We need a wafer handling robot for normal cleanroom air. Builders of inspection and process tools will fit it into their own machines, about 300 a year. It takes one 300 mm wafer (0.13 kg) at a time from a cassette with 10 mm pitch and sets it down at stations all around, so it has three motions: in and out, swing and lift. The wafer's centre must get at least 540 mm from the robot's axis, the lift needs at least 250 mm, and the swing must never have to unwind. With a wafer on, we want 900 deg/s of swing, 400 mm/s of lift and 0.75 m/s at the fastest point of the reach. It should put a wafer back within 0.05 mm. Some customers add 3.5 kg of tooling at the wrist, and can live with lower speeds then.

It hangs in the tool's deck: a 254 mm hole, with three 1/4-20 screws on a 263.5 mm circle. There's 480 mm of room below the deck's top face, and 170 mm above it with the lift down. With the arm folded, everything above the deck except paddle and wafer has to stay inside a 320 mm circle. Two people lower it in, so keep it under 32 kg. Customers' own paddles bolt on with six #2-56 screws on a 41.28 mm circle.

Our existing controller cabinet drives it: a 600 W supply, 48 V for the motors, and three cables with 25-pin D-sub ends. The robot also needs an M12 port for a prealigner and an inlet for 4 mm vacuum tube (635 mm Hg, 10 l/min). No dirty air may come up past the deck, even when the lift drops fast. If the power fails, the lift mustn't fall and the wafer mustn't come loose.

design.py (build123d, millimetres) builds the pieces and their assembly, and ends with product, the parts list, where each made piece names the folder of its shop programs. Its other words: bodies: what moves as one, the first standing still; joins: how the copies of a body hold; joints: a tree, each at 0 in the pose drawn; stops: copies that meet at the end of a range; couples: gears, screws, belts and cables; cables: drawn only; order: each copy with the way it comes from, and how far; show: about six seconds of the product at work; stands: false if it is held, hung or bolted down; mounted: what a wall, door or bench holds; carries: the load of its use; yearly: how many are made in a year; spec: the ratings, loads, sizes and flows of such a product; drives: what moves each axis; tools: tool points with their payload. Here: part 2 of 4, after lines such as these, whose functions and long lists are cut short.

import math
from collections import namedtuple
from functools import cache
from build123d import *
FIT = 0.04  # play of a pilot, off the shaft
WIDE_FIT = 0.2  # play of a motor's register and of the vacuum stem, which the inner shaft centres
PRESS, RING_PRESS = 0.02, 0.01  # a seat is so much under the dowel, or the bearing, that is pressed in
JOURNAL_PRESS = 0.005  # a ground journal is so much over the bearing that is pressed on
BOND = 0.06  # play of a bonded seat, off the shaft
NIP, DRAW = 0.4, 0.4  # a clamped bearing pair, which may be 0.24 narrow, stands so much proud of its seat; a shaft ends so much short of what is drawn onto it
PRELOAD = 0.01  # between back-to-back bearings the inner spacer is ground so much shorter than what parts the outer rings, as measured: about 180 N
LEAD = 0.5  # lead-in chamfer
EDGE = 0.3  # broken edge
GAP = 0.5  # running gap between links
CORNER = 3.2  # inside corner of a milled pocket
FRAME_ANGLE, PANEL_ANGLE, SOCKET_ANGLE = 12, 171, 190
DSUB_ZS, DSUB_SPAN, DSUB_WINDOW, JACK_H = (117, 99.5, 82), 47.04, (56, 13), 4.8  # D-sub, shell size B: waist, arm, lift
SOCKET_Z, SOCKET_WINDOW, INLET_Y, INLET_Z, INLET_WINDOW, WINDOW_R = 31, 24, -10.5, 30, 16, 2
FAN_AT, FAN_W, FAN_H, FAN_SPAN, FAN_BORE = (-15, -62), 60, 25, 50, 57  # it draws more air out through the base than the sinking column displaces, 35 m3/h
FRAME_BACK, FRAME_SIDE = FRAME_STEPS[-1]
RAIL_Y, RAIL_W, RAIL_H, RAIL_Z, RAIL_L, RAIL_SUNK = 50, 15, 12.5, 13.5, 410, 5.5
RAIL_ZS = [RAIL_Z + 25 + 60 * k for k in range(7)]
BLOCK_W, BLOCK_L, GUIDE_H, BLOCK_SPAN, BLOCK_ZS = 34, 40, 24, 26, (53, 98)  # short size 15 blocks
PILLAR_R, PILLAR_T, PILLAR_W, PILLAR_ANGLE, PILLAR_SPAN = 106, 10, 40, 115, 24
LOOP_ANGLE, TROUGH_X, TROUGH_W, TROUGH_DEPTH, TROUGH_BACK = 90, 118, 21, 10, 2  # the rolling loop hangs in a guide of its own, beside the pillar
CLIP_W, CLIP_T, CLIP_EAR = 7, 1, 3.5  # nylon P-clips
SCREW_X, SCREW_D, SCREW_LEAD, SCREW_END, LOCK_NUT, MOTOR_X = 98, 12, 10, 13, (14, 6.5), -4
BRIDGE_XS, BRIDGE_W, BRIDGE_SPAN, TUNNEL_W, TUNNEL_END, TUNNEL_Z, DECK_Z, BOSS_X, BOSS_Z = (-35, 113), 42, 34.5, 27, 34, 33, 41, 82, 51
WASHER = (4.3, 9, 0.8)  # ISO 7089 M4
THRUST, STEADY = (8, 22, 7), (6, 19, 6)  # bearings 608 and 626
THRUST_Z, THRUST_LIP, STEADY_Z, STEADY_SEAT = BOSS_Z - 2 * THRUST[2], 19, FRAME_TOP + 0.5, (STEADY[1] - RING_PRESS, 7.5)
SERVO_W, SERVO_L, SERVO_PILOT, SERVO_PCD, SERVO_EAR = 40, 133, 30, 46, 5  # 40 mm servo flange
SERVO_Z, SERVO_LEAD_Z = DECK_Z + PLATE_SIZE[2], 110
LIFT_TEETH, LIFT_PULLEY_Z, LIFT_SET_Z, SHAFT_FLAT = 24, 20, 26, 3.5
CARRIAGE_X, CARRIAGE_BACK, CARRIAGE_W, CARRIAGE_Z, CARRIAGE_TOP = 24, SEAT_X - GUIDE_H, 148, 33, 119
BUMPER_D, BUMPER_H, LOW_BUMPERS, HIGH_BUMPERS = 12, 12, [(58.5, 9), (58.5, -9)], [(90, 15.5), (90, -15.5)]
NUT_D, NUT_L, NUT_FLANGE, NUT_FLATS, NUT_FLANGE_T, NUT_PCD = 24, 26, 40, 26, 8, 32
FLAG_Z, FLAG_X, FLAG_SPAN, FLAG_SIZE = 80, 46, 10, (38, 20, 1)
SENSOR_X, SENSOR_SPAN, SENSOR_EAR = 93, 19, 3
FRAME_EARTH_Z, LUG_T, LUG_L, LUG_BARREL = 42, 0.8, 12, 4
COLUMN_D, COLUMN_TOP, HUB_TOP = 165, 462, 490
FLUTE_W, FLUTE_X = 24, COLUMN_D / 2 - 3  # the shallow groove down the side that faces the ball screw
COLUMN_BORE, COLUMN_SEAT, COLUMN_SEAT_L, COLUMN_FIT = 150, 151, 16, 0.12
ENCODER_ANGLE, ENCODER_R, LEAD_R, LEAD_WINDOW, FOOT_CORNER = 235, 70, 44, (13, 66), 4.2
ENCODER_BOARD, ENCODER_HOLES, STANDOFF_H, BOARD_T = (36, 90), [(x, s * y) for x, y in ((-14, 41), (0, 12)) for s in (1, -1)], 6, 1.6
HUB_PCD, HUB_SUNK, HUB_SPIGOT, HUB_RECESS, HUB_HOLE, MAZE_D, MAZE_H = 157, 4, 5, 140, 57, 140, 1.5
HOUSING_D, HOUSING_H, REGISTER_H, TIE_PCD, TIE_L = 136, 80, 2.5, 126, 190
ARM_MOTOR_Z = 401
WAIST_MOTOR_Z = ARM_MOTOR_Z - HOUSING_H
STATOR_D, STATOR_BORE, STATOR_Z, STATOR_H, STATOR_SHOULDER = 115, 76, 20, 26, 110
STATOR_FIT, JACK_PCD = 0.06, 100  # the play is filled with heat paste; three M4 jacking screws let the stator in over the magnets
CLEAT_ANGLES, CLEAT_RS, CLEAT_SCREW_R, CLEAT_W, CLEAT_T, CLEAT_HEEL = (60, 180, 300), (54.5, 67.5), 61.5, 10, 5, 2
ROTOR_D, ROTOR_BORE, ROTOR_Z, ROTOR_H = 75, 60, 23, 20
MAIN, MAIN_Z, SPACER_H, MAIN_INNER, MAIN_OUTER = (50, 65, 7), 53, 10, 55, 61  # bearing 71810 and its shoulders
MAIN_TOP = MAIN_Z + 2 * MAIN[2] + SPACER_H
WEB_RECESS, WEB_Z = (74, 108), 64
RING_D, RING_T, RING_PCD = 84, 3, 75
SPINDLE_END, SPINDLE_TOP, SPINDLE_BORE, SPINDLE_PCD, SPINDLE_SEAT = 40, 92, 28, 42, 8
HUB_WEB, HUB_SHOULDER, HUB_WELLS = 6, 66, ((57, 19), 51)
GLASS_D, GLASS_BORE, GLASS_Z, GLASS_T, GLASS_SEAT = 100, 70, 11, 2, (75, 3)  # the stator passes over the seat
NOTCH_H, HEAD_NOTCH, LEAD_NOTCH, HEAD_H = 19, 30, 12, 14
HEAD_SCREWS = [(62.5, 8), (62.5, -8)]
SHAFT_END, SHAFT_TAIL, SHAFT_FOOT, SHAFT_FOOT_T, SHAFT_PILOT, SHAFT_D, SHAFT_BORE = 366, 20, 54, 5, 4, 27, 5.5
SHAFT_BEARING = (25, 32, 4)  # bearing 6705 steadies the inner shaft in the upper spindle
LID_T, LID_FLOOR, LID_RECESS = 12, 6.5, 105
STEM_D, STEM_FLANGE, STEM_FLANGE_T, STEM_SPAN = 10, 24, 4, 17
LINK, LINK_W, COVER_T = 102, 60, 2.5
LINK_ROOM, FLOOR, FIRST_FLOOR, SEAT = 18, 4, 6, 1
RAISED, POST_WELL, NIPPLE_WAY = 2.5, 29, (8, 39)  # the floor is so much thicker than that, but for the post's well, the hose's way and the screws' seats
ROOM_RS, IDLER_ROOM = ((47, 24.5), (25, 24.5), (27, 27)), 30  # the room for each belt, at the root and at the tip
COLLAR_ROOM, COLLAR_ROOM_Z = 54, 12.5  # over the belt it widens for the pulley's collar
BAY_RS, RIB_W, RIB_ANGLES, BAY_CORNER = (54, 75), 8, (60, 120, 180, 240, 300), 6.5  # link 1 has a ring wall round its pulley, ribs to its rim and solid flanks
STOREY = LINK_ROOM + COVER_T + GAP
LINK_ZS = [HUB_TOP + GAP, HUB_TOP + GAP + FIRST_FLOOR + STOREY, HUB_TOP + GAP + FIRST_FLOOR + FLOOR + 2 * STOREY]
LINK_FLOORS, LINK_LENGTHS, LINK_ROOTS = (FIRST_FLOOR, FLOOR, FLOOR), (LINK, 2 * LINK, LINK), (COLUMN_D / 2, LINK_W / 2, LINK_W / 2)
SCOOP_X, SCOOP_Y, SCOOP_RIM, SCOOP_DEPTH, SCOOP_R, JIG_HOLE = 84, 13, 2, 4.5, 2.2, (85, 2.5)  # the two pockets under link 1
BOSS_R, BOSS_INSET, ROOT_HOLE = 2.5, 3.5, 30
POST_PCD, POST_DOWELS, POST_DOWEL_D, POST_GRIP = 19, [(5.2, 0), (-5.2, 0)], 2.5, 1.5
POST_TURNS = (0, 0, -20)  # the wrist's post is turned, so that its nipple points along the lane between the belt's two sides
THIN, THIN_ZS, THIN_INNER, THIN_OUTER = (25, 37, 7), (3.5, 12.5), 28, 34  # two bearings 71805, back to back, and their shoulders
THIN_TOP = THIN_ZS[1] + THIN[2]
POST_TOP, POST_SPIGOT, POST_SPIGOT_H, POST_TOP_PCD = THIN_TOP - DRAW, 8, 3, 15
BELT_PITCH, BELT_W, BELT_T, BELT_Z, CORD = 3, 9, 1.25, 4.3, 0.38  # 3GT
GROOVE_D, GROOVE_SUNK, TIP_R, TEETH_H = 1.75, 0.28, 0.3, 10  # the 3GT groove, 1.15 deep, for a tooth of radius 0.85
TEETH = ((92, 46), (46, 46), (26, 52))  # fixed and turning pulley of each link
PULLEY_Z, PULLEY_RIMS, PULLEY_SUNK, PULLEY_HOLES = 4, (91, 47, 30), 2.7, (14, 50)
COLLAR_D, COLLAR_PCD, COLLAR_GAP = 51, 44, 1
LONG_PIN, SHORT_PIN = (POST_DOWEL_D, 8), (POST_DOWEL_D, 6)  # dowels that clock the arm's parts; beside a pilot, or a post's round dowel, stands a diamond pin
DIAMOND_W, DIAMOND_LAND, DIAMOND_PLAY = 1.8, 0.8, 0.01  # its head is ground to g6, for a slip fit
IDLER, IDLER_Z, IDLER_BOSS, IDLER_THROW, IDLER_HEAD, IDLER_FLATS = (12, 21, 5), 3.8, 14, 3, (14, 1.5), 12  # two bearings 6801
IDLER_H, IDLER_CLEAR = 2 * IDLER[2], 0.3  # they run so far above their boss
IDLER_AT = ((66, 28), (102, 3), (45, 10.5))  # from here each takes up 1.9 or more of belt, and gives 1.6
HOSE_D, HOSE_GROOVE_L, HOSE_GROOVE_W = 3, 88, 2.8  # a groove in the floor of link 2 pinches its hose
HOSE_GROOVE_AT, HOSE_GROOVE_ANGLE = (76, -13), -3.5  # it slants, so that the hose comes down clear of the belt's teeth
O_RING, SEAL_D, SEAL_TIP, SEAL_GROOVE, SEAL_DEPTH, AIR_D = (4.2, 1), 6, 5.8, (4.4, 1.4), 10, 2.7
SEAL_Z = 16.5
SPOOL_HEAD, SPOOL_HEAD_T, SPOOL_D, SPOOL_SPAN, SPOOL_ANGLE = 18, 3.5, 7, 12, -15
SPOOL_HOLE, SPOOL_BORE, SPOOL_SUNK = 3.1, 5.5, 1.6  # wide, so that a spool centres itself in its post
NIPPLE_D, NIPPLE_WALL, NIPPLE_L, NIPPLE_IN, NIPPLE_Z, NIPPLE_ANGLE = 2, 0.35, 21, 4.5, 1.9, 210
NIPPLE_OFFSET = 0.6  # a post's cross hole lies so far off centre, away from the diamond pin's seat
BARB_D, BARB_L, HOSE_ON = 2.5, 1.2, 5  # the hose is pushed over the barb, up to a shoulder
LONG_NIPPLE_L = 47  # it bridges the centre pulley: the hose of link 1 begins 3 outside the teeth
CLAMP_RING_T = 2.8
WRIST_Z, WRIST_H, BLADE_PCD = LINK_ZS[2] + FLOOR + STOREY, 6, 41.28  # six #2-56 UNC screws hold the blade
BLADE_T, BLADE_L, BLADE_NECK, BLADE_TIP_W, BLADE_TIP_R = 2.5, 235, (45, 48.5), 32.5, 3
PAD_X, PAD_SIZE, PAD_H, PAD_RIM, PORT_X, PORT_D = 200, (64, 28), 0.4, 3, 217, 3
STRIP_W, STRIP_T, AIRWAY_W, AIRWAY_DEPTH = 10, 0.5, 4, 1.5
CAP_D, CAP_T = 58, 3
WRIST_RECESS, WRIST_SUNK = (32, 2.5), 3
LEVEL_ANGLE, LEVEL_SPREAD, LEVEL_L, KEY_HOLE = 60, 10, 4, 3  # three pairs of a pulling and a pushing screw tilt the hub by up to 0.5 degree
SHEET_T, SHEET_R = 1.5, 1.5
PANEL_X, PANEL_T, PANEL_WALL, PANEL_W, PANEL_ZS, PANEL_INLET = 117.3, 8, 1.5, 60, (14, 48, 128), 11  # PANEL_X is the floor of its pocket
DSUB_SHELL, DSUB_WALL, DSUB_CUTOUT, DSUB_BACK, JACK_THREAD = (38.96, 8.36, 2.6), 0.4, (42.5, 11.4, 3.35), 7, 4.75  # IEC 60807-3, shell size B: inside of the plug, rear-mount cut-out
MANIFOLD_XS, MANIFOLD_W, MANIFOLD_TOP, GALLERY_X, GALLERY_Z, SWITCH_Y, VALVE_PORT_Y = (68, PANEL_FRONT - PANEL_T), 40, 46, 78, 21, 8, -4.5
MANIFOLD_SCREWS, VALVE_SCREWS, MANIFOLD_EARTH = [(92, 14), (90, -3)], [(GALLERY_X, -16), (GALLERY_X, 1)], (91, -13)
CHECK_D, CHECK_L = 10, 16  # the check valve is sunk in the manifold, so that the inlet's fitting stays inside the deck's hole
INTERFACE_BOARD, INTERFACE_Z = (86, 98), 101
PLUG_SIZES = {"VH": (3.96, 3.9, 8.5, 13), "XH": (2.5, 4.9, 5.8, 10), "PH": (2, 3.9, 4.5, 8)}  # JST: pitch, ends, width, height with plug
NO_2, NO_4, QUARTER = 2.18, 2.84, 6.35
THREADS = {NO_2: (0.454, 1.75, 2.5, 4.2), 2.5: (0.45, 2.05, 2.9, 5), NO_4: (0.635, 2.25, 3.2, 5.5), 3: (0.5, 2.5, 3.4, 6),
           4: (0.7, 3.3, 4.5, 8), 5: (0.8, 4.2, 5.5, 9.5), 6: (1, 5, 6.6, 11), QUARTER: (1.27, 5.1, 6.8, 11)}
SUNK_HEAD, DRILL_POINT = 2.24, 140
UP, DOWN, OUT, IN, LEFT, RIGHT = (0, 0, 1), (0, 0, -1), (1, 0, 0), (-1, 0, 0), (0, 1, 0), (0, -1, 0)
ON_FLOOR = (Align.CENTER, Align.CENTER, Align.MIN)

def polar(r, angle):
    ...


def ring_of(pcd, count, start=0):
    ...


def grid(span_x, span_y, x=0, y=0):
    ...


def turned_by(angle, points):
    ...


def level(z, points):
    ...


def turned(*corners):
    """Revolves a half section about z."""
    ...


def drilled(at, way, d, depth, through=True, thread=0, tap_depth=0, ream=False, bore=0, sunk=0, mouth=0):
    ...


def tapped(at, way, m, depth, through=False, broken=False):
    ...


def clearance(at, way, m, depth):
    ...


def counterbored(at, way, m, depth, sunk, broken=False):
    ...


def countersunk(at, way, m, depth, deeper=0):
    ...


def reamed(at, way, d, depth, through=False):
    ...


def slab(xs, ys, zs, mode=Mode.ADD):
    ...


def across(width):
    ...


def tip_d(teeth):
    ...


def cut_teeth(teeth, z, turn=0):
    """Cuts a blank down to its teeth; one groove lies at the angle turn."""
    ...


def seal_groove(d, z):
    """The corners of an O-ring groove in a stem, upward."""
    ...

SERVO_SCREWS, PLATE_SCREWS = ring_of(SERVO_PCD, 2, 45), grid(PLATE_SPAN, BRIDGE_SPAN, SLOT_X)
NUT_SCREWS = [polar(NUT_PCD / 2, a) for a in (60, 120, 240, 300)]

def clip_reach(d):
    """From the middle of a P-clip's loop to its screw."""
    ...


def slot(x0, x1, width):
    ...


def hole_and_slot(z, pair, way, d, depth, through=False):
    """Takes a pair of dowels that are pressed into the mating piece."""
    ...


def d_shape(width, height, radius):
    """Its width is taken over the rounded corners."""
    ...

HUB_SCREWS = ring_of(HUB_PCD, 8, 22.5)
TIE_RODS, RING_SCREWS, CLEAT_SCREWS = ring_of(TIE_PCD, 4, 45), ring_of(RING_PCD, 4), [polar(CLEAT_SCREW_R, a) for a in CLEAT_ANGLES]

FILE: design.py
def make_hub_ring():
    top, roof, spigot = HUB_TOP - COLUMN_TOP, ARM_MOTOR_Z + HOUSING_H - COLUMN_TOP, COLUMN_SEAT - COLUMN_FIT
    maze = top + MAZE_H  # the step that makes a labyrinth with link 1
    with BuildPart() as part:
        turned((HUB_RECESS, -HUB_SPIGOT, LEAD), (spigot, -HUB_SPIGOT, LEAD), (spigot, 0), (COLUMN_D, 0, EDGE), (COLUMN_D, top, EDGE), (MAZE_D, top), (MAZE_D, maze, EDGE),
               (HUB_HOLE, maze, EDGE), (HUB_HOLE, roof + REGISTER_H + 0.5), (STATOR_D, roof + REGISTER_H + 0.5), (STATOR_D, roof, LEAD), (HUB_RECESS, roof))
        slab((FLUTE_X, COLUMN_D), across(FLUTE_W), (0, top), Mode.SUBTRACT)
        counterbored(level(top, HUB_SCREWS), DOWN, 3, top, HUB_SUNK)
        tapped(level(maze, TIE_RODS), DOWN, 6, maze - roof, through=True)
    return part.part


def make_motor_housing():
    top, shoulder, register = HOUSING_H + REGISTER_H, STATOR_Z + STATOR_H, STATOR_D - WIDE_FIT
    with BuildPart() as part:
        turned((STATOR_D, 0, LEAD), (HOUSING_D, 0, LEAD), (HOUSING_D, HOUSING_H, LEAD), (register, HOUSING_H), (register, top, LEAD), (MAIN_OUTER, top, EDGE),
               (MAIN_OUTER, MAIN_TOP), (MAIN[1], MAIN_TOP), (MAIN[1], MAIN_Z + NIP, LEAD), (STATOR_SHOULDER, MAIN_Z + NIP), (STATOR_SHOULDER, shoulder), (STATOR_D, shoulder))
        with BuildSketch(Plane.XY.offset(WEB_Z)):  # leaves a bearing sleeve on a web
            Circle(WEB_RECESS[1] / 2)
            Circle(WEB_RECESS[0] / 2, mode=Mode.SUBTRACT)
        extrude(amount=top - WEB_Z, mode=Mode.SUBTRACT)
        slab((0, HOUSING_D), across(HEAD_NOTCH), (0, NOTCH_H), Mode.SUBTRACT)  # for the read head
        slab(across(LEAD_NOTCH), (0, HOUSING_D), (0, NOTCH_H), Mode.SUBTRACT)  # for the motor's lead
        for angle in CLEAT_ANGLES:
            with PolarLocations(HOUSING_D / 2, 1, angle):
                Box(HOUSING_D / 2, LEAD_NOTCH, STATOR_Z + NIP, align=ON_FLOOR, mode=Mode.SUBTRACT)
        tapped(level(STATOR_Z + NIP, CLEAT_SCREWS), UP, 3, 8)
        tapped(level(WEB_Z, ring_of(JACK_PCD, 3)), DOWN, 4, WEB_Z - MAIN_Z - NIP, through=True)
        clearance(level(0, TIE_RODS), UP, 6, HOUSING_H)
        tapped(level(NOTCH_H, HEAD_SCREWS), UP, 2.5, 7)
        tapped(level(MAIN_Z + NIP, RING_SCREWS), UP, 3, 6.5)
    return part.part


def make_stator_cleat():  # stands on its heel, and presses the stator against the housing's shoulder
    toe, heel = CLEAT_RS
    with BuildPart() as part:
        slab((toe, heel), across(CLEAT_W), (-CLEAT_T, 0))
        slab((heel - CLEAT_HEEL, heel), across(CLEAT_W), (0, NIP))
        clearance([(CLEAT_SCREW_R, 0, 0)], DOWN, 3, CLEAT_T)
    return part.part


SPINDLE_DOWEL_ANGLE = 30
SPINDLE_SCREWS, SPINDLE_DOWEL = ring_of(SPINDLE_PCD, 6), ring_of(SPINDLE_PCD, 1, SPINDLE_DOWEL_ANGLE)


def make_spindle():
    end, seat = SPINDLE_END + DRAW, SPINDLE_TOP - SPINDLE_SEAT
    with BuildPart() as part:
        turned((SPINDLE_BORE, end, LEAD), (MAIN[0], end, LEAD), (MAIN[0], MAIN_TOP), (MAIN_INNER - FIT, MAIN_TOP), (MAIN_INNER - FIT, SPINDLE_TOP, LEAD),
               (SHAFT_BEARING[1], SPINDLE_TOP, LEAD), (SHAFT_BEARING[1], seat), (SPINDLE_BORE, seat))
        tapped(level(end, SPINDLE_SCREWS), UP, 4, 7.5)
        tapped(level(SPINDLE_TOP, SPINDLE_SCREWS), DOWN, 4, 8.5)
        reamed(level(SPINDLE_TOP, SPINDLE_DOWEL), DOWN, LONG_PIN[0] - PRESS, 6)
    return part.part


def sleeve(bore, outside, height):
    with BuildPart() as part:
        turned((bore, 0, EDGE), (outside, 0, EDGE), (outside, height, EDGE), (bore, height, EDGE))
    return part.part


def make_inner_spacer():
    return sleeve(MAIN[0] + 0.2, MAIN_INNER, SPACER_H - PRELOAD)


def make_outer_spacer():
    return sleeve(MAIN_OUTER, MAIN[1] - 0.2, SPACER_H)


def make_clamp_ring():
    with BuildPart() as part:
        with BuildSketch():
            Circle(RING_D / 2)
            Circle(MAIN_OUTER / 2, mode=Mode.SUBTRACT)
            with Locations(RING_SCREWS):
                Circle(THREADS[3][2] / 2, mode=Mode.SUBTRACT)
        extrude(amount=RING_T)
    return part.part


def make_rotor_hub():  # of ferritic steel, which grows nearly as the glass ring does (10.4 against 8.5 ppm/K): 5 MPa in the ring at 60 C
    glass, rotor, web, end = GLASS_Z + GLASS_T, ROTOR_Z + ROTOR_H, SPINDLE_END - HUB_WEB, GLASS_Z - 0.5
    (well, well_top), narrow = HUB_WELLS
    with BuildPart() as part:
        turned((well, end, LEAD), (GLASS_BORE - BOND, end, EDGE), (GLASS_BORE - BOND, glass), (GLASS_SEAT[0], glass), (GLASS_SEAT[0], glass + GLASS_SEAT[1], EDGE),
               (HUB_SHOULDER, glass + GLASS_SEAT[1]), (HUB_SHOULDER, ROTOR_Z), (ROTOR_BORE - BOND, ROTOR_Z), (ROTOR_BORE - BOND, rotor, LEAD), (MAIN_INNER, rotor),
               (MAIN_INNER, MAIN_Z, EDGE), (MAIN[0] + FIT, MAIN_Z, LEAD), (MAIN[0] + FIT, SPINDLE_END), (SPINDLE_BORE + 1, SPINDLE_END), (SPINDLE_BORE + 1, web),
               (narrow, web), (narrow, well_top), (well, well_top))
        clearance(level(SPINDLE_END, SPINDLE_SCREWS), DOWN, 4, HUB_WEB)
    return part.part


PULLEY_DOWEL, CENTRE_SCREWS = ring_of(POST_TOP_PCD, 1), ring_of(POST_TOP_PCD, 6)[1:]
SHAFT_FOOT_Z = WAIST_MOTOR_Z + SPINDLE_TOP
SHAFT_TOP = LINK_ZS[0] + FIRST_FLOOR - STOREY - FLOOR + THIN_TOP  # the centre pulley is screwed solid on this face
SHAFT_SEAT = SHAFT_TOP - DRAW - SHAFT_BEARING[2]


def make_inner_shaft():
    foot, top, pilot = SHAFT_FOOT_Z - SHAFT_END, SHAFT_TOP - SHAFT_END, SHAFT_BEARING[1] - FIT
    seat, end, spigot, journal = SHAFT_SEAT - SHAFT_END, top + POST_SPIGOT_H, POST_SPIGOT - FIT, SHAFT_BEARING[0] + JOURNAL_PRESS
    with BuildPart() as part:
        turned((SEAL_D, 0, LEAD), (SHAFT_TAIL, 0, LEAD), (SHAFT_TAIL, foot - SHAFT_PILOT), (pilot, foot - SHAFT_PILOT, LEAD), (pilot, foot), (SHAFT_FOOT, foot, EDGE),
               (SHAFT_FOOT, foot + SHAFT_FOOT_T, EDGE), (SHAFT_D, foot + SHAFT_FOOT_T), (SHAFT_D, seat), (journal, seat), (journal, top, LEAD), (spigot, top), (spigot, end, EDGE),
               (SEAL_D, end, EDGE), (SEAL_D, end - SEAL_DEPTH), (SHAFT_BORE, end - SEAL_DEPTH), (SHAFT_BORE, SEAL_DEPTH), (SEAL_D, SEAL_DEPTH))
        clearance(level(foot, SPINDLE_SCREWS), UP, 4, SHAFT_FOOT_T)
        reamed(level(foot, SPINDLE_DOWEL), UP, LONG_PIN[0], SHAFT_FOOT_T, through=True)
        tapped(level(top, CENTRE_SCREWS), DOWN, 2.5, 9)
        reamed(level(top, PULLEY_DOWEL), DOWN, LONG_PIN[0] - PRESS, 5)
    return part.part


STEM_SCREWS = ring_of(STEM_SPAN, 2, 90)


def make_motor_lid():
    top, register = LID_T + REGISTER_H, STATOR_D - WIDE_FIT
    with BuildPart() as part:
        turned((STEM_D, 0, LEAD), (HOUSING_D, 0, LEAD), (HOUSING_D, LID_T, LEAD), (register, LID_T), (register, top, LEAD), (LID_RECESS, top, LEAD), (LID_RECESS, LID_FLOOR), (STEM_D, LID_FLOOR))
        clearance(level(0, TIE_RODS), UP, 6, LID_T)
        tapped(level(0, STEM_SCREWS), UP, 3, LID_FLOOR, through=True)
    return part.part


STEM_Z = WAIST_MOTOR_Z - LID_T - STEM_FLANGE_T
STEM_NECK_Z, STEM_SEAL_Z, STEM_WAY = SHAFT_END - 1, SHAFT_END + 5, 44


def make_vacuum_stem():
    neck, seal = STEM_NECK_Z - STEM_Z, STEM_SEAL_Z - STEM_Z
    end, core = seal + 3, THREADS[5][1]
    with BuildPart() as part:
        turned((0, 0), (STEM_FLANGE, 0, EDGE), (STEM_FLANGE, STEM_FLANGE_T, EDGE), (STEM_D - WIDE_FIT, STEM_FLANGE_T), (STEM_D - WIDE_FIT, neck, LEAD), (SEAL_TIP, neck),
               *seal_groove(SEAL_TIP, seal), (SEAL_TIP, end, LEAD), (0, end))
        drilled([(0, 0, 0)], UP, core, STEM_WAY, False, thread=5, tap_depth=6)
        drilled([(0, 0, end)], DOWN, AIR_D, end - STEM_WAY)
        clearance(level(0, STEM_SCREWS), UP, 3, STEM_FLANGE_T)
    return part.part


# ---------------------------------------------------------------- arm
def two_rounds(root, tip, length):
    """Two circles and the tangents between them."""
    angle = math.degrees(math.acos((root - tip) / length))
    (x0, y0), (x1, y1) = polar(root, angle), polar(tip, angle)
    with BuildSketch() as outline:
        with BuildLine():
            ThreePointArc((x0, y0), (-root, 0), (x0, -y0))
            Line((x0, -y0), (length + x1, -y1))
            ThreePointArc((length + x1, -y1), (length + tip, 0), (length + x1, y1))
            Line((length + x1, y1), (x0, y0))
        make_face()
    return outline.sketch


def link_outline(k, inset=0):
    return two_rounds(LINK_ROOTS[k] - inset, LINK_W / 2 - inset, LINK_LENGTHS[k])


BOSS_Y, HUB_BOSS_R = LINK_W / 2 - BOSS_INSET, COLUMN_D / 2 - BOSS_INSET
FLANK = math.degrees(math.acos((COLUMN_D - LINK_W) / 2 / LINK))  # where the flank of link 1 leaves its hub
FLANK_SCREWS, ROOT_ANGLES, SIDE_SCREW_XS = (0, 30, 60), (120, 180, 240), ((22, 62, 102, 142, 182), (22, 68))
COVER_SCREWS = (  # close set, so that each cover closes its link to a box; none lies under the round end of the next link
    [*[polar(HUB_BOSS_R, a) for a in ROOT_ANGLES], *[p for s in (1, -1) for p in turned_by(s * FLANK, [(HUB_BOSS_R, -s * along) for along in FLANK_SCREWS])]],
    *[[*[polar(BOSS_Y, a) for a in ROOT_ANGLES], *[(x, s * BOSS_Y) for x in xs for s in (1, -1)]] for xs in SIDE_SCREW_XS])
TIP_HOLES, TIP_HOLE_D = ([(LINK + BOSS_Y, 0)], [(2 * LINK + BOSS_Y, 0)], []), 2  # for the pins of the jig in which the encoders are zeroed
POST_SCREWS, PULLEY_SCREWS = ring_of(POST_PCD, 6), ring_of(POST_TOP_PCD, 3, 60)
COLLAR_SCREWS, COLLAR_DOWEL = ring_of(COLLAR_PCD, 6, 30), ring_of(COLLAR_PCD, 1)
SPOOL_SCREWS = ring_of(SPOOL_SPAN, 2, 90 + SPOOL_ANGLE)
HOSE_GROOVE = Pos(*HOSE_GROOVE_AT) * Rot(0, 0, HOSE_GROOVE_ANGLE)


def link_pocket(k):
    with BuildSketch() as pocket:
        wall = add(two_rounds(*ROOM_RS[k], LINK_LENGTHS[k])).wire()
        with Locations(COVER_SCREWS[k] if k else idler_screw(k)):  # bosses in the thin walls; a niche for the idler in the thick one
            Circle(BOSS_R, mode=Mode.SUBTRACT) if k else Circle(IDLER_ROOM / 2)
        fillet([v for v in pocket.vertices(Select.LAST) if v.distance_to(wall) < 0.001], CORNER)
    return pocket.sketch


def link_bays():
    """The pockets between the ribs of link 1."""
    with BuildSketch() as bays:
        Circle(BAY_RS[1])
        Circle(BAY_RS[0], mode=Mode.SUBTRACT)
        Polygon((0, 0), polar(COLUMN_D, RIB_ANGLES[-1]), polar(COLUMN_D, RIB_ANGLES[0]), align=None, mode=Mode.SUBTRACT)
        for angle in RIB_ANGLES:
            with PolarLocations(COLUMN_D / 2, 1, angle):
                Rectangle(COLUMN_D, RIB_W, mode=Mode.SUBTRACT)
        fillet(bays.vertices(), BAY_CORNER)
    return bays.sketch


def post_well(k):
    """The post stands in it, and its nipple and hose lie in the way that leads off."""
    width, length = NIPPLE_WAY
    with BuildSketch() as well:
        with Locations(Pos(LINK_LENGTHS[k], 0) * Rot(0, 0, POST_TURNS[k] + NIPPLE_ANGLE)):
            Circle(POST_WELL / 2)
            add(slot(0, length, width))
    return well.sketch


def hose_groove():
    """It begins where the hose comes down to the floor, and ends in the way to the post."""
    return HOSE_GROOVE * slot(-5 * HOSE_D, HOSE_GROOVE_L + 2 * HOSE_D, HOSE_GROOVE_W)


def link_scoops():
    with BuildSketch() as scoops:
        add(link_outline(0, SCOOP_RIM))
        with Locations((SCOOP_X, SCOOP_Y)):
            Rectangle(LINK, LINK, align=Align.MIN, mode=Mode.INTERSECT)
        fillet([v for v in scoops.vertices() if v.X < SCOOP_X + 0.01 or v.Y < SCOOP_Y + 0.01], SCOOP_R)
        mirror(about=Plane.XZ)
    return scoops.sketch


def idler_screw(k):
    return IDLER_AT[k][0] + IDLER_THROW, IDLER_AT[k][1]


# With 3.63 kg at full reach the three links let the pad down by 0.9, and by 0.2 with a wafer alone; a cassette of 10 pitch leaves 3.2.
def link_body(k):
    floor, far = LINK_FLOORS[k], LINK_LENGTHS[k]
    raised, top = floor + RAISED, floor + LINK_ROOM
    with BuildPart() as part:
        extrude(link_outline(k), top)
        chamfer(part.faces().sort_by(Axis.Z)[0].edges(), EDGE)
        extrude(Pos(0, 0, raised) * link_pocket(k), LINK_ROOM, dir=UP, mode=Mode.SUBTRACT)
        extrude(Pos(0, 0, floor) * post_well(k), RAISED, dir=UP, mode=Mode.SUBTRACT)
        if k < 2:
            with Locations((far, 0, floor + COLLAR_ROOM_Z)):
                Cylinder(COLLAR_ROOM / 2, LINK_ROOM, align=ON_FLOOR, mode=Mode.SUBTRACT)
        with Locations((*idler_screw(k), floor)):
            Cylinder(IDLER_BOSS / 2, IDLER_Z - IDLER_CLEAR, align=ON_FLOOR)
        Cylinder(ROOT_HOLE / 2, raised, align=ON_FLOOR, mode=Mode.SUBTRACT)
        if k == 0:
            extrude(Pos(0, 0, raised) * link_bays(), LINK_ROOM, dir=UP, mode=Mode.SUBTRACT)
            extrude(link_scoops(), SCOOP_DEPTH, dir=UP, mode=Mode.SUBTRACT)
            drilled([(JIG_HOLE[0], 0, 0)], UP, JIG_HOLE[1], floor - 1.5, False)
            Cylinder(MAZE_D / 2 + GAP, MAZE_H, align=ON_FLOOR, mode=Mode.SUBTRACT)
        if k == 1:
            extrude(Pos(0, 0, floor) * hose_groove(), RAISED, dir=UP, mode=Mode.SUBTRACT)
        pilot, seat, screws, m, pin = (COLLAR_D, SEAT, COLLAR_SCREWS, 2.5, COLLAR_DOWEL) if k else (MAIN_INNER, MAZE_H + SEAT, SPINDLE_SCREWS, 4, SPINDLE_DOWEL)
        Cylinder(pilot / 2, seat, align=ON_FLOOR, mode=Mode.SUBTRACT)  # on the elbow pulley, or on the spindle
        counterbored(level(raised, screws), DOWN, m, raised - seat, RAISED)
        reamed(level(seat, pin), UP, POST_DOWEL_D, raised - seat, through=True)
        counterbored([(far + x, y, 0) for x, y in turned_by(POST_TURNS[k], POST_SCREWS)], UP, 2.5, floor, floor - POST_GRIP)
        reamed([(far + x, y, 0) for x, y in turned_by(POST_TURNS[k], POST_DOWELS)], UP, POST_DOWEL_D, floor, through=True)
        tapped([(*idler_screw(k), floor + IDLER_Z - IDLER_CLEAR)], DOWN, 3, 5.1)
        tapped(level(top, COVER_SCREWS[k]), DOWN, 2.5, 6.5)
        if TIP_HOLES[k]:
            drilled(level(0, TIP_HOLES[k]), UP, TIP_HOLE_D, floor - 1.5, False)
    return part.part


def make_first_link():
    return link_body(0)


def make_second_link():
    return link_body(1)


def make_third_link():
    return link_body(2)


def link_cover(k):
    with BuildPart() as part:
        extrude(link_outline(k), COVER_T)
        chamfer(part.faces().sort_by(Axis.Z)[-1].edges(), EDGE)
        with Locations((LINK_LENGTHS[k], 0)):
            Cylinder((COLLAR_D + COLLAR_GAP) / 2, COVER_T, align=ON_FLOOR, mode=Mode.SUBTRACT)
        countersunk(level(COVER_T, COVER_SCREWS[k]), DOWN, 2.5, COVER_T)
        drilled(level(COVER_T, SPOOL_SCREWS), DOWN, SPOOL_HOLE, COVER_T, bore=SPOOL_BORE, sunk=SPOOL_SUNK)
    return part.part


def make_first_cover():
    return link_cover(0)


def make_second_cover():
    return link_cover(1)


def make_third_cover():
    return link_cover(2)


def make_joint_post():
    end, spigot, foot = POST_TOP + POST_SPIGOT_H, POST_SPIGOT - FIT, THIN_ZS[0]
    with BuildPart() as part:
        turned((0, 0), (THIN_INNER, 0, EDGE), (THIN_INNER, foot), (THIN[0], foot), (THIN[0], POST_TOP, LEAD), (spigot, POST_TOP), (spigot, end, EDGE), (SEAL_D, end, EDGE),
               (SEAL_D, end - SEAL_DEPTH), (0, end - SEAL_DEPTH))
        drilled([(0, 0, end - SEAL_DEPTH)], DOWN, AIR_D, end - SEAL_DEPTH - NIPPLE_Z + 0.5, False)
        drilled(level(NIPPLE_Z, turned_by(NIPPLE_ANGLE, [(THIN_INNER / 2, NIPPLE_OFFSET)])), (*polar(-1, NIPPLE_ANGLE), 0), NIPPLE_D + 0.05, THIN_INNER / 2, False)
        tapped(level(0, POST_SCREWS), UP, 2.5, 7.5)
        reamed(level(0, POST_DOWELS), UP, POST_DOWEL_D - PRESS, 5.5)
        tapped(level(POST_TOP, PULLEY_SCREWS), DOWN, 2.5, 8.5)
        reamed(level(POST_TOP, PULLEY_DOWEL), DOWN, LONG_PIN[0] - PRESS, 5)
    return part.part

def make_joint_spacer():  # shorter than the pulley's lip: clamped down on it, the inner rings preload the pair
    with BuildPart() as part:
        bore, height = THIN[0] + 0.1, THIN_ZS[1] - THIN_ZS[0] - THIN[2] - PRELOAD
        turned((bore, 0), (THIN_INNER, 0), (THIN_INNER, height), (bore, height))
    return part.part


def turning_pulley(k, screws):
    """Runs on two bearings, one each side of a lip, and carries the next link on its collar. A groove lies in line with its dowel."""
    low, top, collar, seat = THIN_ZS[0], STOREY + SEAT, COLLAR_D - FIT, THIN[1] - RING_PRESS
    with BuildPart() as part:
        turned((seat, low, EDGE), (collar, low), (collar, top, EDGE), (seat, top, EDGE), (seat, THIN_ZS[1]), (THIN_OUTER, THIN_ZS[1]), (THIN_OUTER, low + THIN[2]), (seat, low + THIN[2]))
        cut_teeth(TEETH[k][1], low)
        tapped(level(top, screws), DOWN, 2.5, 6.8)
        reamed(level(top, COLLAR_DOWEL), DOWN, SHORT_PIN[0] - PRESS, 4.5)
    return part.part


WRIST_SCREWS, LEVEL_SCREWS = (ring_of(COLLAR_PCD, 3, LEVEL_ANGLE + a) for a in (-LEVEL_SPREAD, LEVEL_SPREAD))
BLADE_SCREWS, BLADE_DOWELS = ring_of(BLADE_PCD, 6, 30), ring_of(BLADE_PCD, 3)[1:]


def make_elbow_pulley():
    return turning_pulley(0, COLLAR_SCREWS)


def make_wrist_pulley():
    return turning_pulley(2, WRIST_SCREWS)


def timing(k):
    """The angle from a fixed pulley's dowel to a groove: with the arm folded, a whole number of pitches lies along the belt's straight side from groove to groove."""
    fixed, turning = (teeth * BELT_PITCH / math.tau for teeth in TEETH[k])
    wrap = math.acos((fixed - turning) / LINK_LENGTHS[k])
    return math.degrees((LINK_LENGTHS[k] * math.sin(wrap) - (fixed - turning) * wrap) % BELT_PITCH / fixed)


def fixed_pulley(k, screws):
    """Stands on the shaft below, or on a post, whose inner bearing rings and spacer its hub clamps; a dowel takes the belt's torque."""
    low, top, rim = THIN_TOP - STOREY - FLOOR, PULLEY_Z + TEETH_H, PULLEY_RIMS[k]
    with BuildPart() as part:
        turned((POST_SPIGOT, low, EDGE), (THIN_INNER, low), (THIN_INNER, PULLEY_Z - 1), (rim, PULLEY_Z - 1), (rim, top), (POST_SPIGOT, top, LEAD))
        cut_teeth(TEETH[k][0], PULLEY_Z, timing(k))
        counterbored(level(top, screws), DOWN, 2.5, top - low, PULLEY_SUNK)
        drilled(level(top, PULLEY_DOWEL), DOWN, LONG_PIN[0], top - low, ream=True)
        if k == 0:
            drilled(level(top, ring_of(PULLEY_HOLES[1], 6)), DOWN, PULLEY_HOLES[0], TEETH_H + 1)
    return part.part


def make_centre_pulley():
    return fixed_pulley(0, CENTRE_SCREWS)


def make_first_post_pulley():
    return fixed_pulley(1, PULLEY_SCREWS)


def make_second_post_pulley():
    return fixed_pulley(2, PULLEY_SCREWS)


def make_wrist_clamp():
    with BuildPart() as part:
        turned((POST_SPIGOT, 0, EDGE), (THIN_INNER, 0), (THIN_INNER, CLAMP_RING_T, EDGE), (POST_SPIGOT, CLAMP_RING_T))
        countersunk(level(CLAMP_RING_T, PULLEY_SCREWS), DOWN, 2.5, CLAMP_RING_T)
    return part.part


def make_idler_eccentric():  # turned about its screw, it tensions the belt
    top, journal = IDLER_H + IDLER_HEAD[1], IDLER[0] + JOURNAL_PRESS
    with BuildPart() as part:
        turned((0, -IDLER_CLEAR), (journal, -IDLER_CLEAR, EDGE), (journal, IDLER_H), (IDLER_HEAD[0], IDLER_H), (IDLER_HEAD[0], top, EDGE), (0, top))
        for y in (1, -1):  # spanner flats
            slab(across(IDLER_HEAD[0]), (y * IDLER_FLATS / 2, y * IDLER_HEAD[0]), (IDLER_H, top), Mode.SUBTRACT)
        clearance([(IDLER_THROW, 0, top)], DOWN, 3, top + IDLER_CLEAR)
    return part.part


SPOOL_NIPPLE_Z = LINK_ROOM - SPOOL_HEAD_T / 2


def make_vacuum_spool():  # hangs under a cover and turns in the post below
    head, seal = LINK_ROOM - SPOOL_HEAD_T, SEAL_Z - STOREY - FLOOR
    neck, end = POST_TOP + POST_SPIGOT_H - STOREY - FLOOR + 1, seal - 3
    with BuildPart() as part:
        turned((0, end), (SEAL_TIP, end, LEAD), *seal_groove(SEAL_TIP, seal), (SEAL_TIP, neck), (SPOOL_D, neck, EDGE), (SPOOL_D, head), (SPOOL_HEAD, head, EDGE),
               (SPOOL_HEAD, LINK_ROOM, EDGE), (0, LINK_ROOM))
        drilled([(0, 0, end)], UP, AIR_D, SPOOL_NIPPLE_Z + 0.4 - end, False)
        drilled([(SPOOL_HEAD / 2, 0, SPOOL_NIPPLE_Z)], IN, NIPPLE_D + 0.05, SPOOL_HEAD / 2, False)
        tapped(level(LINK_ROOM, ring_of(SPOOL_SPAN, 2, 90)), DOWN, 2.5, SPOOL_HEAD_T, through=True)
    return part.part


def barbed_tube(length):
    bore, shoulder, barb = NIPPLE_D - 2 * NIPPLE_WALL, length - HOSE_ON, length - BARB_L
    with BuildPart() as part:
        turned((bore, 0), (NIPPLE_D, 0), (NIPPLE_D, NIPPLE_IN), (BARB_D, NIPPLE_IN), (BARB_D, shoulder), (NIPPLE_D, shoulder), (NIPPLE_D, barb), (BARB_D, barb), (BARB_D, length, EDGE),
               (bore, length))
    return part.part


def make_hose_nipple():
    return barbed_tube(NIPPLE_L)


def make_long_nipple():
    return barbed_tube(LONG_NIPPLE_L)


# ---------------------------------------------------------------- hand
FACE_SEAL = 0.8  # room of the O-ring under the blade


def make_wrist_spool():
    hub, top, bonded = STOREY + WRIST_RECESS[1], STOREY + WRIST_H - FACE_SEAL, SEAL_D - BOND
    with BuildPart() as part:
        turned((AIR_D, SEAL_Z - 3), (SEAL_TIP, SEAL_Z - 3, LEAD), *seal_groove(SEAL_TIP, SEAL_Z), (SEAL_TIP, hub - 0.8), (POST_SPIGOT, hub - 0.8), (POST_SPIGOT, hub), (bonded, hub),
               (bonded, top, EDGE), (AIR_D, top))
    return part.part


def make_wrist_hub():
    (recess, roof), plate = WRIST_RECESS, WRIST_H - SEAT
    with BuildPart() as part:
        turned((SEAL_D, roof, EDGE), (recess, roof), (recess, SEAT), (COLLAR_D, SEAT), (COLLAR_D, 0, EDGE), (LINK_W, 0, EDGE), (LINK_W, WRIST_H, EDGE), (SEAL_D, WRIST_H))
        counterbored(level(WRIST_H, WRIST_SCREWS), DOWN, 2.5, plate, WRIST_SUNK)
        tapped(level(WRIST_H, LEVEL_SCREWS), DOWN, 3, plate, through=True)
        tapped(level(WRIST_H, BLADE_SCREWS), DOWN, NO_2, plate, through=True)
        drilled(level(WRIST_H, COLLAR_DOWEL), DOWN, SHORT_PIN[0], plate, ream=True)
        reamed(level(WRIST_H, BLADE_DOWELS), DOWN, SHORT_PIN[0] - PRESS, plate, through=True)
    return part.part


def blade_outline():
    r, (x, width) = LINK_W / 2, BLADE_NECK
    x0, y0 = polar(r, math.degrees(math.atan2(width / 2, x) + math.acos(r / math.hypot(x, width / 2))))
    with BuildSketch() as outline:
        with BuildLine():
            ThreePointArc((x0, y0), (-r, 0), (x0, -y0))
            Polyline((x0, -y0), (x, -width / 2), (BLADE_L, -BLADE_TIP_W / 2), (BLADE_L, BLADE_TIP_W / 2), (x, width / 2), (x0, y0))
        make_face()
        fillet(outline.vertices().group_by(Axis.X)[-1], BLADE_TIP_R)
        fillet(outline.vertices().filter_by_position(Axis.X, x - 0.1, x + 0.1), 2 * r)
    return outline.sketch


def airway(width):
    return slot(0, PORT_X, width)


def make_blade():
    with BuildPart() as part:
        extrude(blade_outline(), BLADE_T, dir=UP)
        with BuildSketch(Plane.XY.offset(BLADE_T)):  # the rim that the wafer lies on
            with Locations((PAD_X, 0)):
                RectangleRounded(*PAD_SIZE, 2 * PAD_RIM)
                RectangleRounded(*(s - 2 * PAD_RIM for s in PAD_SIZE), PAD_RIM, mode=Mode.SUBTRACT)
        extrude(amount=PAD_H)
        extrude(airway(STRIP_W), STRIP_T, mode=Mode.SUBTRACT)
        extrude(airway(AIRWAY_W), AIRWAY_DEPTH, mode=Mode.SUBTRACT)
        drilled([(PORT_X, 0, BLADE_T)], DOWN, PORT_D, BLADE_T - AIRWAY_DEPTH)
        clearance(level(BLADE_T, BLADE_SCREWS), DOWN, NO_2, BLADE_T)
        hole_and_slot(0, BLADE_DOWELS, UP, SHORT_PIN[0], BLADE_T, through=True)
        drilled(level(BLADE_T, WRIST_SCREWS + LEVEL_SCREWS), DOWN, KEY_HOLE, BLADE_T)
    return part.part


def make_airway_strip():
    with BuildPart() as part:
        with BuildSketch():
            add(airway(STRIP_W - 0.2))
            Circle(PORT_D / 2, mode=Mode.SUBTRACT)
        extrude(amount=STRIP_T)
    return part.part


def make_wrist_cap():
    with BuildPart() as part:
        turned((0, 0), (CAP_D, 0, EDGE), (CAP_D, CAP_T, LEAD), (0, CAP_T))
        countersunk(level(CAP_T, BLADE_SCREWS), DOWN, NO_2, CAP_T)
        drilled(level(CAP_T, WRIST_SCREWS + LEVEL_SCREWS), DOWN, KEY_HOLE, CAP_T)  # the blade is levelled through these
    return part.part


# ---------------------------------------------------------------- bought parts
def hex_socket(size, top, depth):
    with BuildSketch(Plane.XY.offset(top)) as socket:
        RegularPolygon(size / 2, 6, major_radius=False)
    extrude(socket.sketch, -depth, mode=Mode.SUBTRACT)


@cache
def cap_screw(m, length):  # ISO 4762
    head, key = {2.5: (4.5, 2), NO_4: (4.65, 2.4), 3: (5.5, 2.5), 4: (7, 3), 5: (8.5, 4), 6: (10, 5)}[m]
    with BuildPart() as part:
        turned((0, -length), (m, -length, m / 10), (m, 0), (head, 0), (head, m, m / 10), (0, m))
        hex_socket(key, m, 0.55 * m)
    return part.part


@cache
def button_screw(m, length):  # ISO 7380
    head, height, key = 1.9 * m, 0.55 * m, {2.5: 1.5, 3: 2, 4: 2.5}[m]
    with BuildPart() as part:
        with BuildSketch(Plane.XZ):
            with BuildLine():
                Polyline((0.4 * m, height), (0, height), (0, -length), (0.4 * m, -length), (m / 2, 0.1 * m - length), (m / 2, 0), (head / 2, 0), (head / 2, 0.15 * height))
                RadiusArc((head / 2, 0.15 * height), (0.4 * m, height), -m)
            make_face()
        revolve(axis=Axis.Z)
        hex_socket(key, height, 0.6 * height)
    return part.part


@cache
def sunk_screw(m, length):  # ISO 10642
    cone = (SUNK_HEAD - 1) * m / 2
    with BuildPart() as part:
        turned((0, -length), (m, -length, m / 10), (m, -cone), (SUNK_HEAD * m, 0), (0, 0))
        hex_socket(0.62 * m, 0, 0.44 * m)
    return part.part


@cache
def set_screw(m, length):  # ISO 4026
    with BuildPart() as part:
        turned((0, -length), (m, -length, 0.12 * m), (m, 0), (0, 0))
        hex_socket(m / 2, 0, 0.4 * length)
    return part.part


def shoulder_screw(d, length, thread_l):  # ISO 7379
    with BuildPart() as part:
        turned((0, -thread_l), (6, -thread_l, 0.6), (6, 0), (d, 0), (d, length), (13, length), (13, length + 5.5, 0.6), (0, length + 5.5))
        hex_socket(4, length + 5.5, 3.3)
    return part.part


@cache
def threaded_rod(m, length):
    with BuildPart() as part:
        turned((0, -length), (m, -length, m / 10), (m, 0, m / 10), (0, 0))
    return part.part


@cache
def dowel(d, length):  # ISO 2338
    with BuildPart() as part:
        turned((0, 0), (d, 0, d / 10), (d, length, d / 10), (0, length))
    return part.part


@cache
def diamond_pin(d, length):
    """Its lower half is pressed in. The upper is relieved along x, toward the pilot or dowel that it works with, and locates only across."""
    with BuildPart() as part:
        head = d - DIAMOND_PLAY
        turned((0, 0), (d, 0, d / 10), (d, length / 2), (head, length / 2), (head, length, d / 10), (0, length))
        with BuildSketch(Plane.XY.offset(length / 2)):
            Circle(d)
            side = [(DIAMOND_LAND / 2, -d / 2), (DIAMOND_W / 2, 0), (DIAMOND_LAND / 2, d / 2)]
            Polygon(*side, *turned_by(180, side), align=None, mode=Mode.SUBTRACT)
        extrude(amount=length / 2, mode=Mode.SUBTRACT)
    return part.part


@cache
def hex_nut(m, flats, height):
    with BuildPart() as part:
        with BuildSketch():
            RegularPolygon(flats / 2, 6, major_radius=False)
            Circle(m / 2, mode=Mode.SUBTRACT)
        extrude(amount=height)
    return part.part


@cache
def plain_ring(bore, outside, height):
    with BuildPart() as part:
        turned((bore, 0), (outside, 0), (outside, height), (bore, height))
    return part.part


def race_d(size):
    return size[0] + 0.32 * (size[1] - size[0])


def inner_ring(size):
    return plain_ring(size[0], race_d(size), size[2])


def outer_ring(size):
    return plain_ring(race_d(size) + 0.6, size[1], size[2])


@cache
def o_ring():
    with BuildPart() as part:
        Torus((O_RING[0] + O_RING[1]) / 2, O_RING[1] / 2)
    return part.part


def rail_section(play=0):
    with BuildSketch() as section:
        Rectangle(RAIL_H + play, RAIL_W + 2 * play, align=(Align.MAX, Align.CENTER))
        with Locations([(-8.5, y) for y in across(RAIL_W + 2 * play)]):
            Circle(2 - play, mode=Mode.SUBTRACT)
    return section.sketch


@cache
def guide_rail():
    with BuildPart() as part:
        extrude(rail_section(), RAIL_L)
        drilled([(0, 0, z - RAIL_Z) for z in RAIL_ZS], IN, 5, 7.5, False)
    return part.part


@cache
def guide_block():
    with BuildPart() as part:
        slab((-GUIDE_H, -4.5), across(BLOCK_W), across(BLOCK_L))
        extrude(rail_section(0.05), BLOCK_L, both=True, mode=Mode.SUBTRACT)
        drilled([(-GUIDE_H, y, 0) for y in across(BLOCK_SPAN)], OUT, 4, 6.5, False)
    return part.part


def ball_screw():
    journal, shoulder = STEADY[0] - 0.02, STEADY_Z - GAP  # the upper end is free to slide in its bearing
    with BuildPart() as part:
        turned((0, SCREW_END), (THRUST[0], SCREW_END, LEAD), (THRUST[0], BOSS_Z), (SCREW_D, BOSS_Z), (SCREW_D, STEADY_Z - 2), (9, STEADY_Z - 2), (9, shoulder), (journal, shoulder),
               (journal, STEADY_Z + STEADY[2], LEAD), (0, STEADY_Z + STEADY[2]))
        slab((SHAFT_FLAT, THRUST[0]), across(THRUST[0]), (LIFT_SET_Z - 3, LIFT_SET_Z + 3), Mode.SUBTRACT)
    return part.part


def ball_nut():
    with BuildPart() as part:
        turned((SCREW_D + 0.1, -NUT_FLANGE_T), (NUT_FLANGE, -NUT_FLANGE_T), (NUT_FLANGE, 0), (NUT_D - FIT, 0), (NUT_D - FIT, NUT_L, LEAD), (SCREW_D + 0.1, NUT_L))
        Box(NUT_FLATS, NUT_FLANGE, 4 * NUT_L, mode=Mode.INTERSECT)
        clearance(level(0, NUT_SCREWS), DOWN, 4, NUT_FLANGE_T)
    return part.part


def servo_case():
    with BuildPart() as part:
        with BuildSketch():
            RectangleRounded(SERVO_W, SERVO_W, 2)
        extrude(amount=SERVO_EAR)
        with BuildSketch(Plane.XY.offset(SERVO_EAR)) as body:
            Rectangle(SERVO_W, SERVO_W)
            chamfer(body.vertices(), 14)
        extrude(amount=SERVO_L - SERVO_EAR)
        with Locations((0, 0, -2.5)):
            Cylinder((SERVO_PILOT - FIT) / 2, 2.5, align=ON_FLOOR)
        slab((-SERVO_W / 2 - 6, -SERVO_W / 2), across(12), (SERVO_LEAD_Z - SERVO_Z, SERVO_L - 5))  # the three leads leave this duct
        drilled([(0, 0, -2.5)], UP, THRUST[0] + 0.1, 40, False)
        clearance(level(0, SERVO_SCREWS), UP, 4, SERVO_EAR)
    return part.part


def servo_shaft():
    with BuildPart() as part:
        turned((0, -25), (THRUST[0], -25, LEAD), (THRUST[0], 37), (0, 37))
        slab((SHAFT_FLAT, THRUST[0]), across(THRUST[0]), (-25, -6), Mode.SUBTRACT)
    return part.part


def lift_pulley(flanges):
    d, top = tip_d(LIFT_TEETH), THRUST_Z - LIFT_PULLEY_Z
    foot = [(25, 0)] if flanges == 2 else [(d, 0), (d, 1), (25, 1)]
    with BuildPart() as part:
        turned((THRUST[0], 0), *foot, (25, TEETH_H + 2), (12, TEETH_H + 2), (12, top), (THRUST[0], top))
        cut_teeth(LIFT_TEETH, 1)
        drilled([(d / 2, 0, LIFT_SET_Z - LIFT_PULLEY_Z)], IN, 3, d / 2)
    return part.part


def belt(wheels):
    """An endless belt, counterclockwise round wheels (x, y, radius of its toothed side); a negative radius is an idler on its back."""
    with BuildPart() as part:
        with BuildSketch():
            for t, mode in ((BELT_T, Mode.ADD), (0, Mode.SUBTRACT)):
                spans = []
                for (x0, y0, r0), (x1, y1, r1) in zip(wheels, wheels[1:] + wheels[:1]):
                    normal = math.degrees(math.atan2(y1 - y0, x1 - x0) - math.acos((r0 - r1) / math.hypot(x1 - x0, y1 - y0)))
                    spans.append((Vector(x0, y0) + polar(r0 + t, normal), Vector(x1, y1) + polar(r1 + t, normal)))
                with BuildLine():
                    for (a, b), (c, _) in zip(spans, spans[1:] + spans[:1]):
                        Line(a, b)
                        TangentArc(b, c, tangent=b - a)
                make_face(mode=mode)
        extrude(amount=BELT_W, dir=UP)
    return part.part


def arm_belt(k):
    return belt([(0, 0, tip_d(TEETH[k][0]) / 2), (LINK_LENGTHS[k], 0, tip_d(TEETH[k][1]) / 2), (*IDLER_AT[k], -IDLER[1] / 2 - BELT_T)])


@cache
def stator():
    with BuildPart() as part:
        turned((STATOR_BORE, 0, 1), (STATOR_D - STATOR_FIT, 0, LEAD), (STATOR_D - STATOR_FIT, STATOR_H, LEAD), (STATOR_BORE, STATOR_H, 1))
    return part.part


@cache
def read_head():
    with BuildPart() as part:
        slab((GLASS_D / 2 - 7, HOUSING_D / 2 - 1), across(HEAD_NOTCH - 6), (-HEAD_H, 0))
        slab((0, GLASS_D / 2 + 1), across(HEAD_NOTCH), (GLASS_Z - 0.5 - NOTCH_H, GLASS_Z + GLASS_T + 0.5 - NOTCH_H), Mode.SUBTRACT)
        counterbored(level(-HEAD_H, HEAD_SCREWS), UP, 2.5, HEAD_H, 4)
        slab((STATOR_D / 2, HOUSING_D), across(7), (-HEAD_H, 0), Mode.SUBTRACT)  # its lead leaves here
    return part.part


@cache
def bumper():
    with BuildPart() as part:
        turned((0, -6), (4, -6, 0.4), (4, 0), (BUMPER_D, 0), (BUMPER_D, BUMPER_H, 1), (0, BUMPER_H))
    return part.part


def fan():
    with BuildPart() as part:
        with BuildSketch():
            RectangleRounded(FAN_W, FAN_W, 4)
            Circle(FAN_BORE / 2, mode=Mode.SUBTRACT)
        extrude(amount=FAN_H)
        Cylinder(14, FAN_H - 1, align=ON_FLOOR)
        with PolarLocations(FAN_BORE / 4 + 0.5, 4, 45):  # struts
            Box(FAN_BORE / 2 + 1, 3, 3, align=ON_FLOOR)
        with Locations((0, 0, 14)), PolarLocations(19.5, 7):  # vanes
            Box(15, 18, 1, rotation=(45, 0, 0))
        clearance(level(0, grid(FAN_SPAN, FAN_SPAN)), UP, 4, FAN_H)
    return part.part


@cache
def earth_lug():
    with BuildPart() as part:
        with BuildSketch():
            Circle(4)
            Rectangle(LUG_L, LUG_BARREL / 2, align=(Align.MIN, Align.CENTER))
            Circle(WASHER[0] / 2, mode=Mode.SUBTRACT)
        extrude(amount=LUG_T)
        with Locations((0.75 * LUG_L, 0, (LUG_T + LUG_BARREL) / 2)):
            Cylinder(LUG_BARREL / 2, LUG_L / 2, rotation=(0, 90, 0))
    return part.part


@cache
def p_clip(d):
    """Closed on a lead or bundle of that diameter, which runs along x; its ear lies toward +y."""
    with BuildPart() as part:
        with BuildSketch(Plane.YZ):
            Rectangle(clip_reach(d) + CLIP_EAR, 2 * CLIP_T, align=Align.MIN)
            with Locations((0, d / 2 + CLIP_T)):
                Circle(d / 2 + CLIP_T)
                Circle(d / 2, mode=Mode.SUBTRACT)
        extrude(amount=CLIP_W / 2, both=True)
        clearance([(0, clip_reach(d), 0)], UP, 3, 2 * CLIP_T)
    return part.part


@cache
def limit_sensor():
    slot = CARRIAGE_W / 2 + FLAG_SIZE[2] / 2 - FRAME_SIDE
    with BuildPart() as part:
        slab((-6, 3.5), across(26), (0, SENSOR_EAR))
        slab((-23, -4), across(7), (0, 13))
        slab((-23, -12), across(7), (slot - 2.5, slot + 2.5), Mode.SUBTRACT)
        slab((-7, -4), across(7), (0, SENSOR_EAR))
        clearance([(0, y, 0) for y in across(SENSOR_SPAN)], UP, 3, SENSOR_EAR)
    return part.part


@cache
def standoff():
    with BuildPart() as part:
        with BuildSketch():
            RegularPolygon(5.5 / 2, 6, major_radius=False)
        extrude(amount=STANDOFF_H)
        turned((0, -6), (3, -6, EDGE), (3, 0), (0, 0))
        drilled([(0, 0, STANDOFF_H)], DOWN, 3, 4.5, False)
    return part.part


FITTING_L, FITTING_THREAD = 14, 3.5


@cache
def push_in_fitting():
    with BuildPart() as part:
        with BuildSketch():
            RegularPolygon(4, 6, major_radius=False)
        extrude(amount=5)
        turned((0, -FITTING_THREAD), (5, -FITTING_THREAD, 0.4), (5, 0), (7.8, 0), (7.8, FITTING_L - 2), (6, FITTING_L - 2), (6, FITTING_L - 1), (8, FITTING_L - 1), (8, FITTING_L), (0, FITTING_L))
        drilled([(0, 0, FITTING_L)], DOWN, 2.5, FITTING_L + FITTING_THREAD, bore=4, sunk=11)
    return part.part


def check_valve():
    """z = 0 is its outer end, which takes the inlet's fitting."""
    end = -CHECK_L - FITTING_THREAD
    with BuildPart() as part:
        turned((0, end), (5, end, 0.4), (5, -CHECK_L), (CHECK_D, -CHECK_L), (CHECK_D, 0, EDGE), (0, 0))
        drilled([(0, 0, 0)], DOWN, 5, 5, False)
        drilled([(0, 0, end)], UP, 2.5, 6, False)
    return part.part


VALVE_H, VALVE_END, SWITCH_L = 10, 26, 24


def vacuum_valve():
    with BuildPart() as part:
        slab(across(10), (-MANIFOLD_W / 2, VALVE_END), (0, VALVE_H))
        clearance([(0, y, 0) for _, y in VALVE_SCREWS], UP, 2.5, VALVE_H)
        drilled([(0, y, 0) for y in (INLET_Y, VALVE_PORT_Y)], UP, 2.5, 3, False)
    return part.part


def vacuum_switch():
    with BuildPart() as part:
        turned((0, -4), (5, -4, 0.4), (5, 0), (9, 0), (9, 4), (13, 4), (13, SWITCH_L, 1), (0, SWITCH_L))
    return part.part


@cache
def d_sub():
    """z = 0 is the front of its flange."""
    width, height, radius = DSUB_SHELL
    with BuildPart() as part:
        with BuildSketch():
            RectangleRounded(53, 12.5, 1)
        extrude(amount=-1)
        extrude(d_shape(41, 10, 2), -DSUB_BACK)
        extrude(d_shape(width + 2 * DSUB_WALL, height + 2 * DSUB_WALL, radius + DSUB_WALL), 6)
        extrude(d_shape(*DSUB_SHELL), 6, mode=Mode.SUBTRACT)
        with BuildSketch():
            for y, count in ((1.42, 13), (-1.42, 12)):
                with Locations((0, y)), GridLocations(2.77, 0, count, 1):
                    Circle(0.5)
        extrude(amount=5)
        with BuildSketch():
            with GridLocations(DSUB_SPAN, 0, 2, 1):
                Circle(2.75)
        extrude(amount=-DSUB_BACK)
        drilled([(x, 0, 0) for x in across(DSUB_SPAN)], DOWN, NO_4, DSUB_BACK)
    return part.part


@cache
def jack_screw():
    with BuildPart() as part:
        with BuildSketch():
            RegularPolygon(4.75 / 2, 6, major_radius=False)
        extrude(amount=JACK_H)
        turned((0, -JACK_THREAD), (NO_4, -JACK_THREAD, EDGE), (NO_4, 0), (0, 0))
        drilled([(0, 0, JACK_H)], DOWN, NO_4, 3.5, False)
    return part.part


SOCKET_BACK = 14


def round_socket():
    with BuildPart() as part:
        turned((0, -SOCKET_BACK), (10, -SOCKET_BACK), (10, -7), (12, -7, LEAD), (12, SHEET_T), (16, SHEET_T), (16, SHEET_T + 3), (13, SHEET_T + 3), (13, 14, LEAD), (10.5, 14), (10.5, 5),
               (8, 5), (8, 13), (0, 13))
    return part.part


@cache
def board_plug(series, ways):
    """A keyed header with its lead's plug in it."""
    pitch, ends, width, height = PLUG_SIZES[series]
    length = pitch * (ways - 1) + ends
    with BuildPart() as part:
        Box(length, width, 0.7 * height, align=ON_FLOOR)
        Box(length - 1.6, width - 1.6, height, align=ON_FLOOR)
        slab(across(2), (0, width / 2), (0, height))
    return part.part


# ---------------------------------------------------------------- places
FRAME, PANEL, SOCKET, RISER, LOOP = (Rot(0, 0, a) for a in (FRAME_ANGLE, PANEL_ANGLE, SOCKET_ANGLE, FRAME_ANGLE + PILLAR_ANGLE, FRAME_ANGLE + LOOP_ANGLE))
SCREW, SERVO = FRAME * Pos(SCREW_X, 0, 0), FRAME * Pos(MOTOR_X, 0, 0)
SERVO_SHAFT = SERVO * Rot(0, 0, 180)
MODULES = [FRAME * Pos(0, 0, WAIST_MOTOR_Z) * Rot(0, 0, 90), FRAME * Pos(0, 0, ARM_MOTOR_Z) * Rot(0, 0, -90)]
ROTORS = [Pos(0, 0, WAIST_MOTOR_Z), Pos(0, 0, ARM_MOTOR_Z)]
LID = FRAME * Pos(0, 0, WAIST_MOTOR_Z - LID_T) * Rot(0, 0, 180)
LINKS = [Pos(0, 0, LINK_ZS[0]), Pos(LINK, 0, LINK_ZS[1]) * Rot(0, 0, 180), Pos(-LINK, 0, LINK_ZS[2])]
ROOTS = [at * Pos(0, 0, floor) for at, floor in zip(LINKS, LINK_FLOORS)]
TIPS = [at * Pos(length, 0, 0) for at, length in zip(ROOTS, LINK_LENGTHS)]
POSTS = [at * Rot(0, 0, turn) for at, turn in zip(TIPS, POST_TURNS)]
IDLERS = [at * Pos(*xy, IDLER_Z) for at, xy in zip(ROOTS, IDLER_AT)]
IDLER_BEARINGS = [at * Pos(0, 0, z) for at in IDLERS for z in (0, IDLER[2])]
SPOOLS = [at * Rot(0, 0, SPOOL_ANGLE) for at in ROOTS]
FIXED_PULLEYS = [ROOTS[0], ROOTS[1] * Rot(0, 0, 180), ROOTS[2] * Rot(0, 0, 180)]
COLLARS = [at * Rot(0, 0, turn) for at, turn in zip(TIPS, (180, 180, 90))]
HAND = Pos(0, 0, WRIST_Z) * Rot(0, 0, 90)
BLADE = HAND * Pos(0, 0, WRIST_H)
INTERFACE = PANEL * Plane((PANEL_X - DSUB_BACK, 0, INTERFACE_Z), x_dir=RIGHT, z_dir=IN).location
ENCODER = FRAME * Rot(0, 0, ENCODER_ANGLE) * Pos(ENCODER_R, 0, CARRIAGE_TOP - STANDOFF_H) * Rot(180, 0, 0)  # its plugs face down, in the open
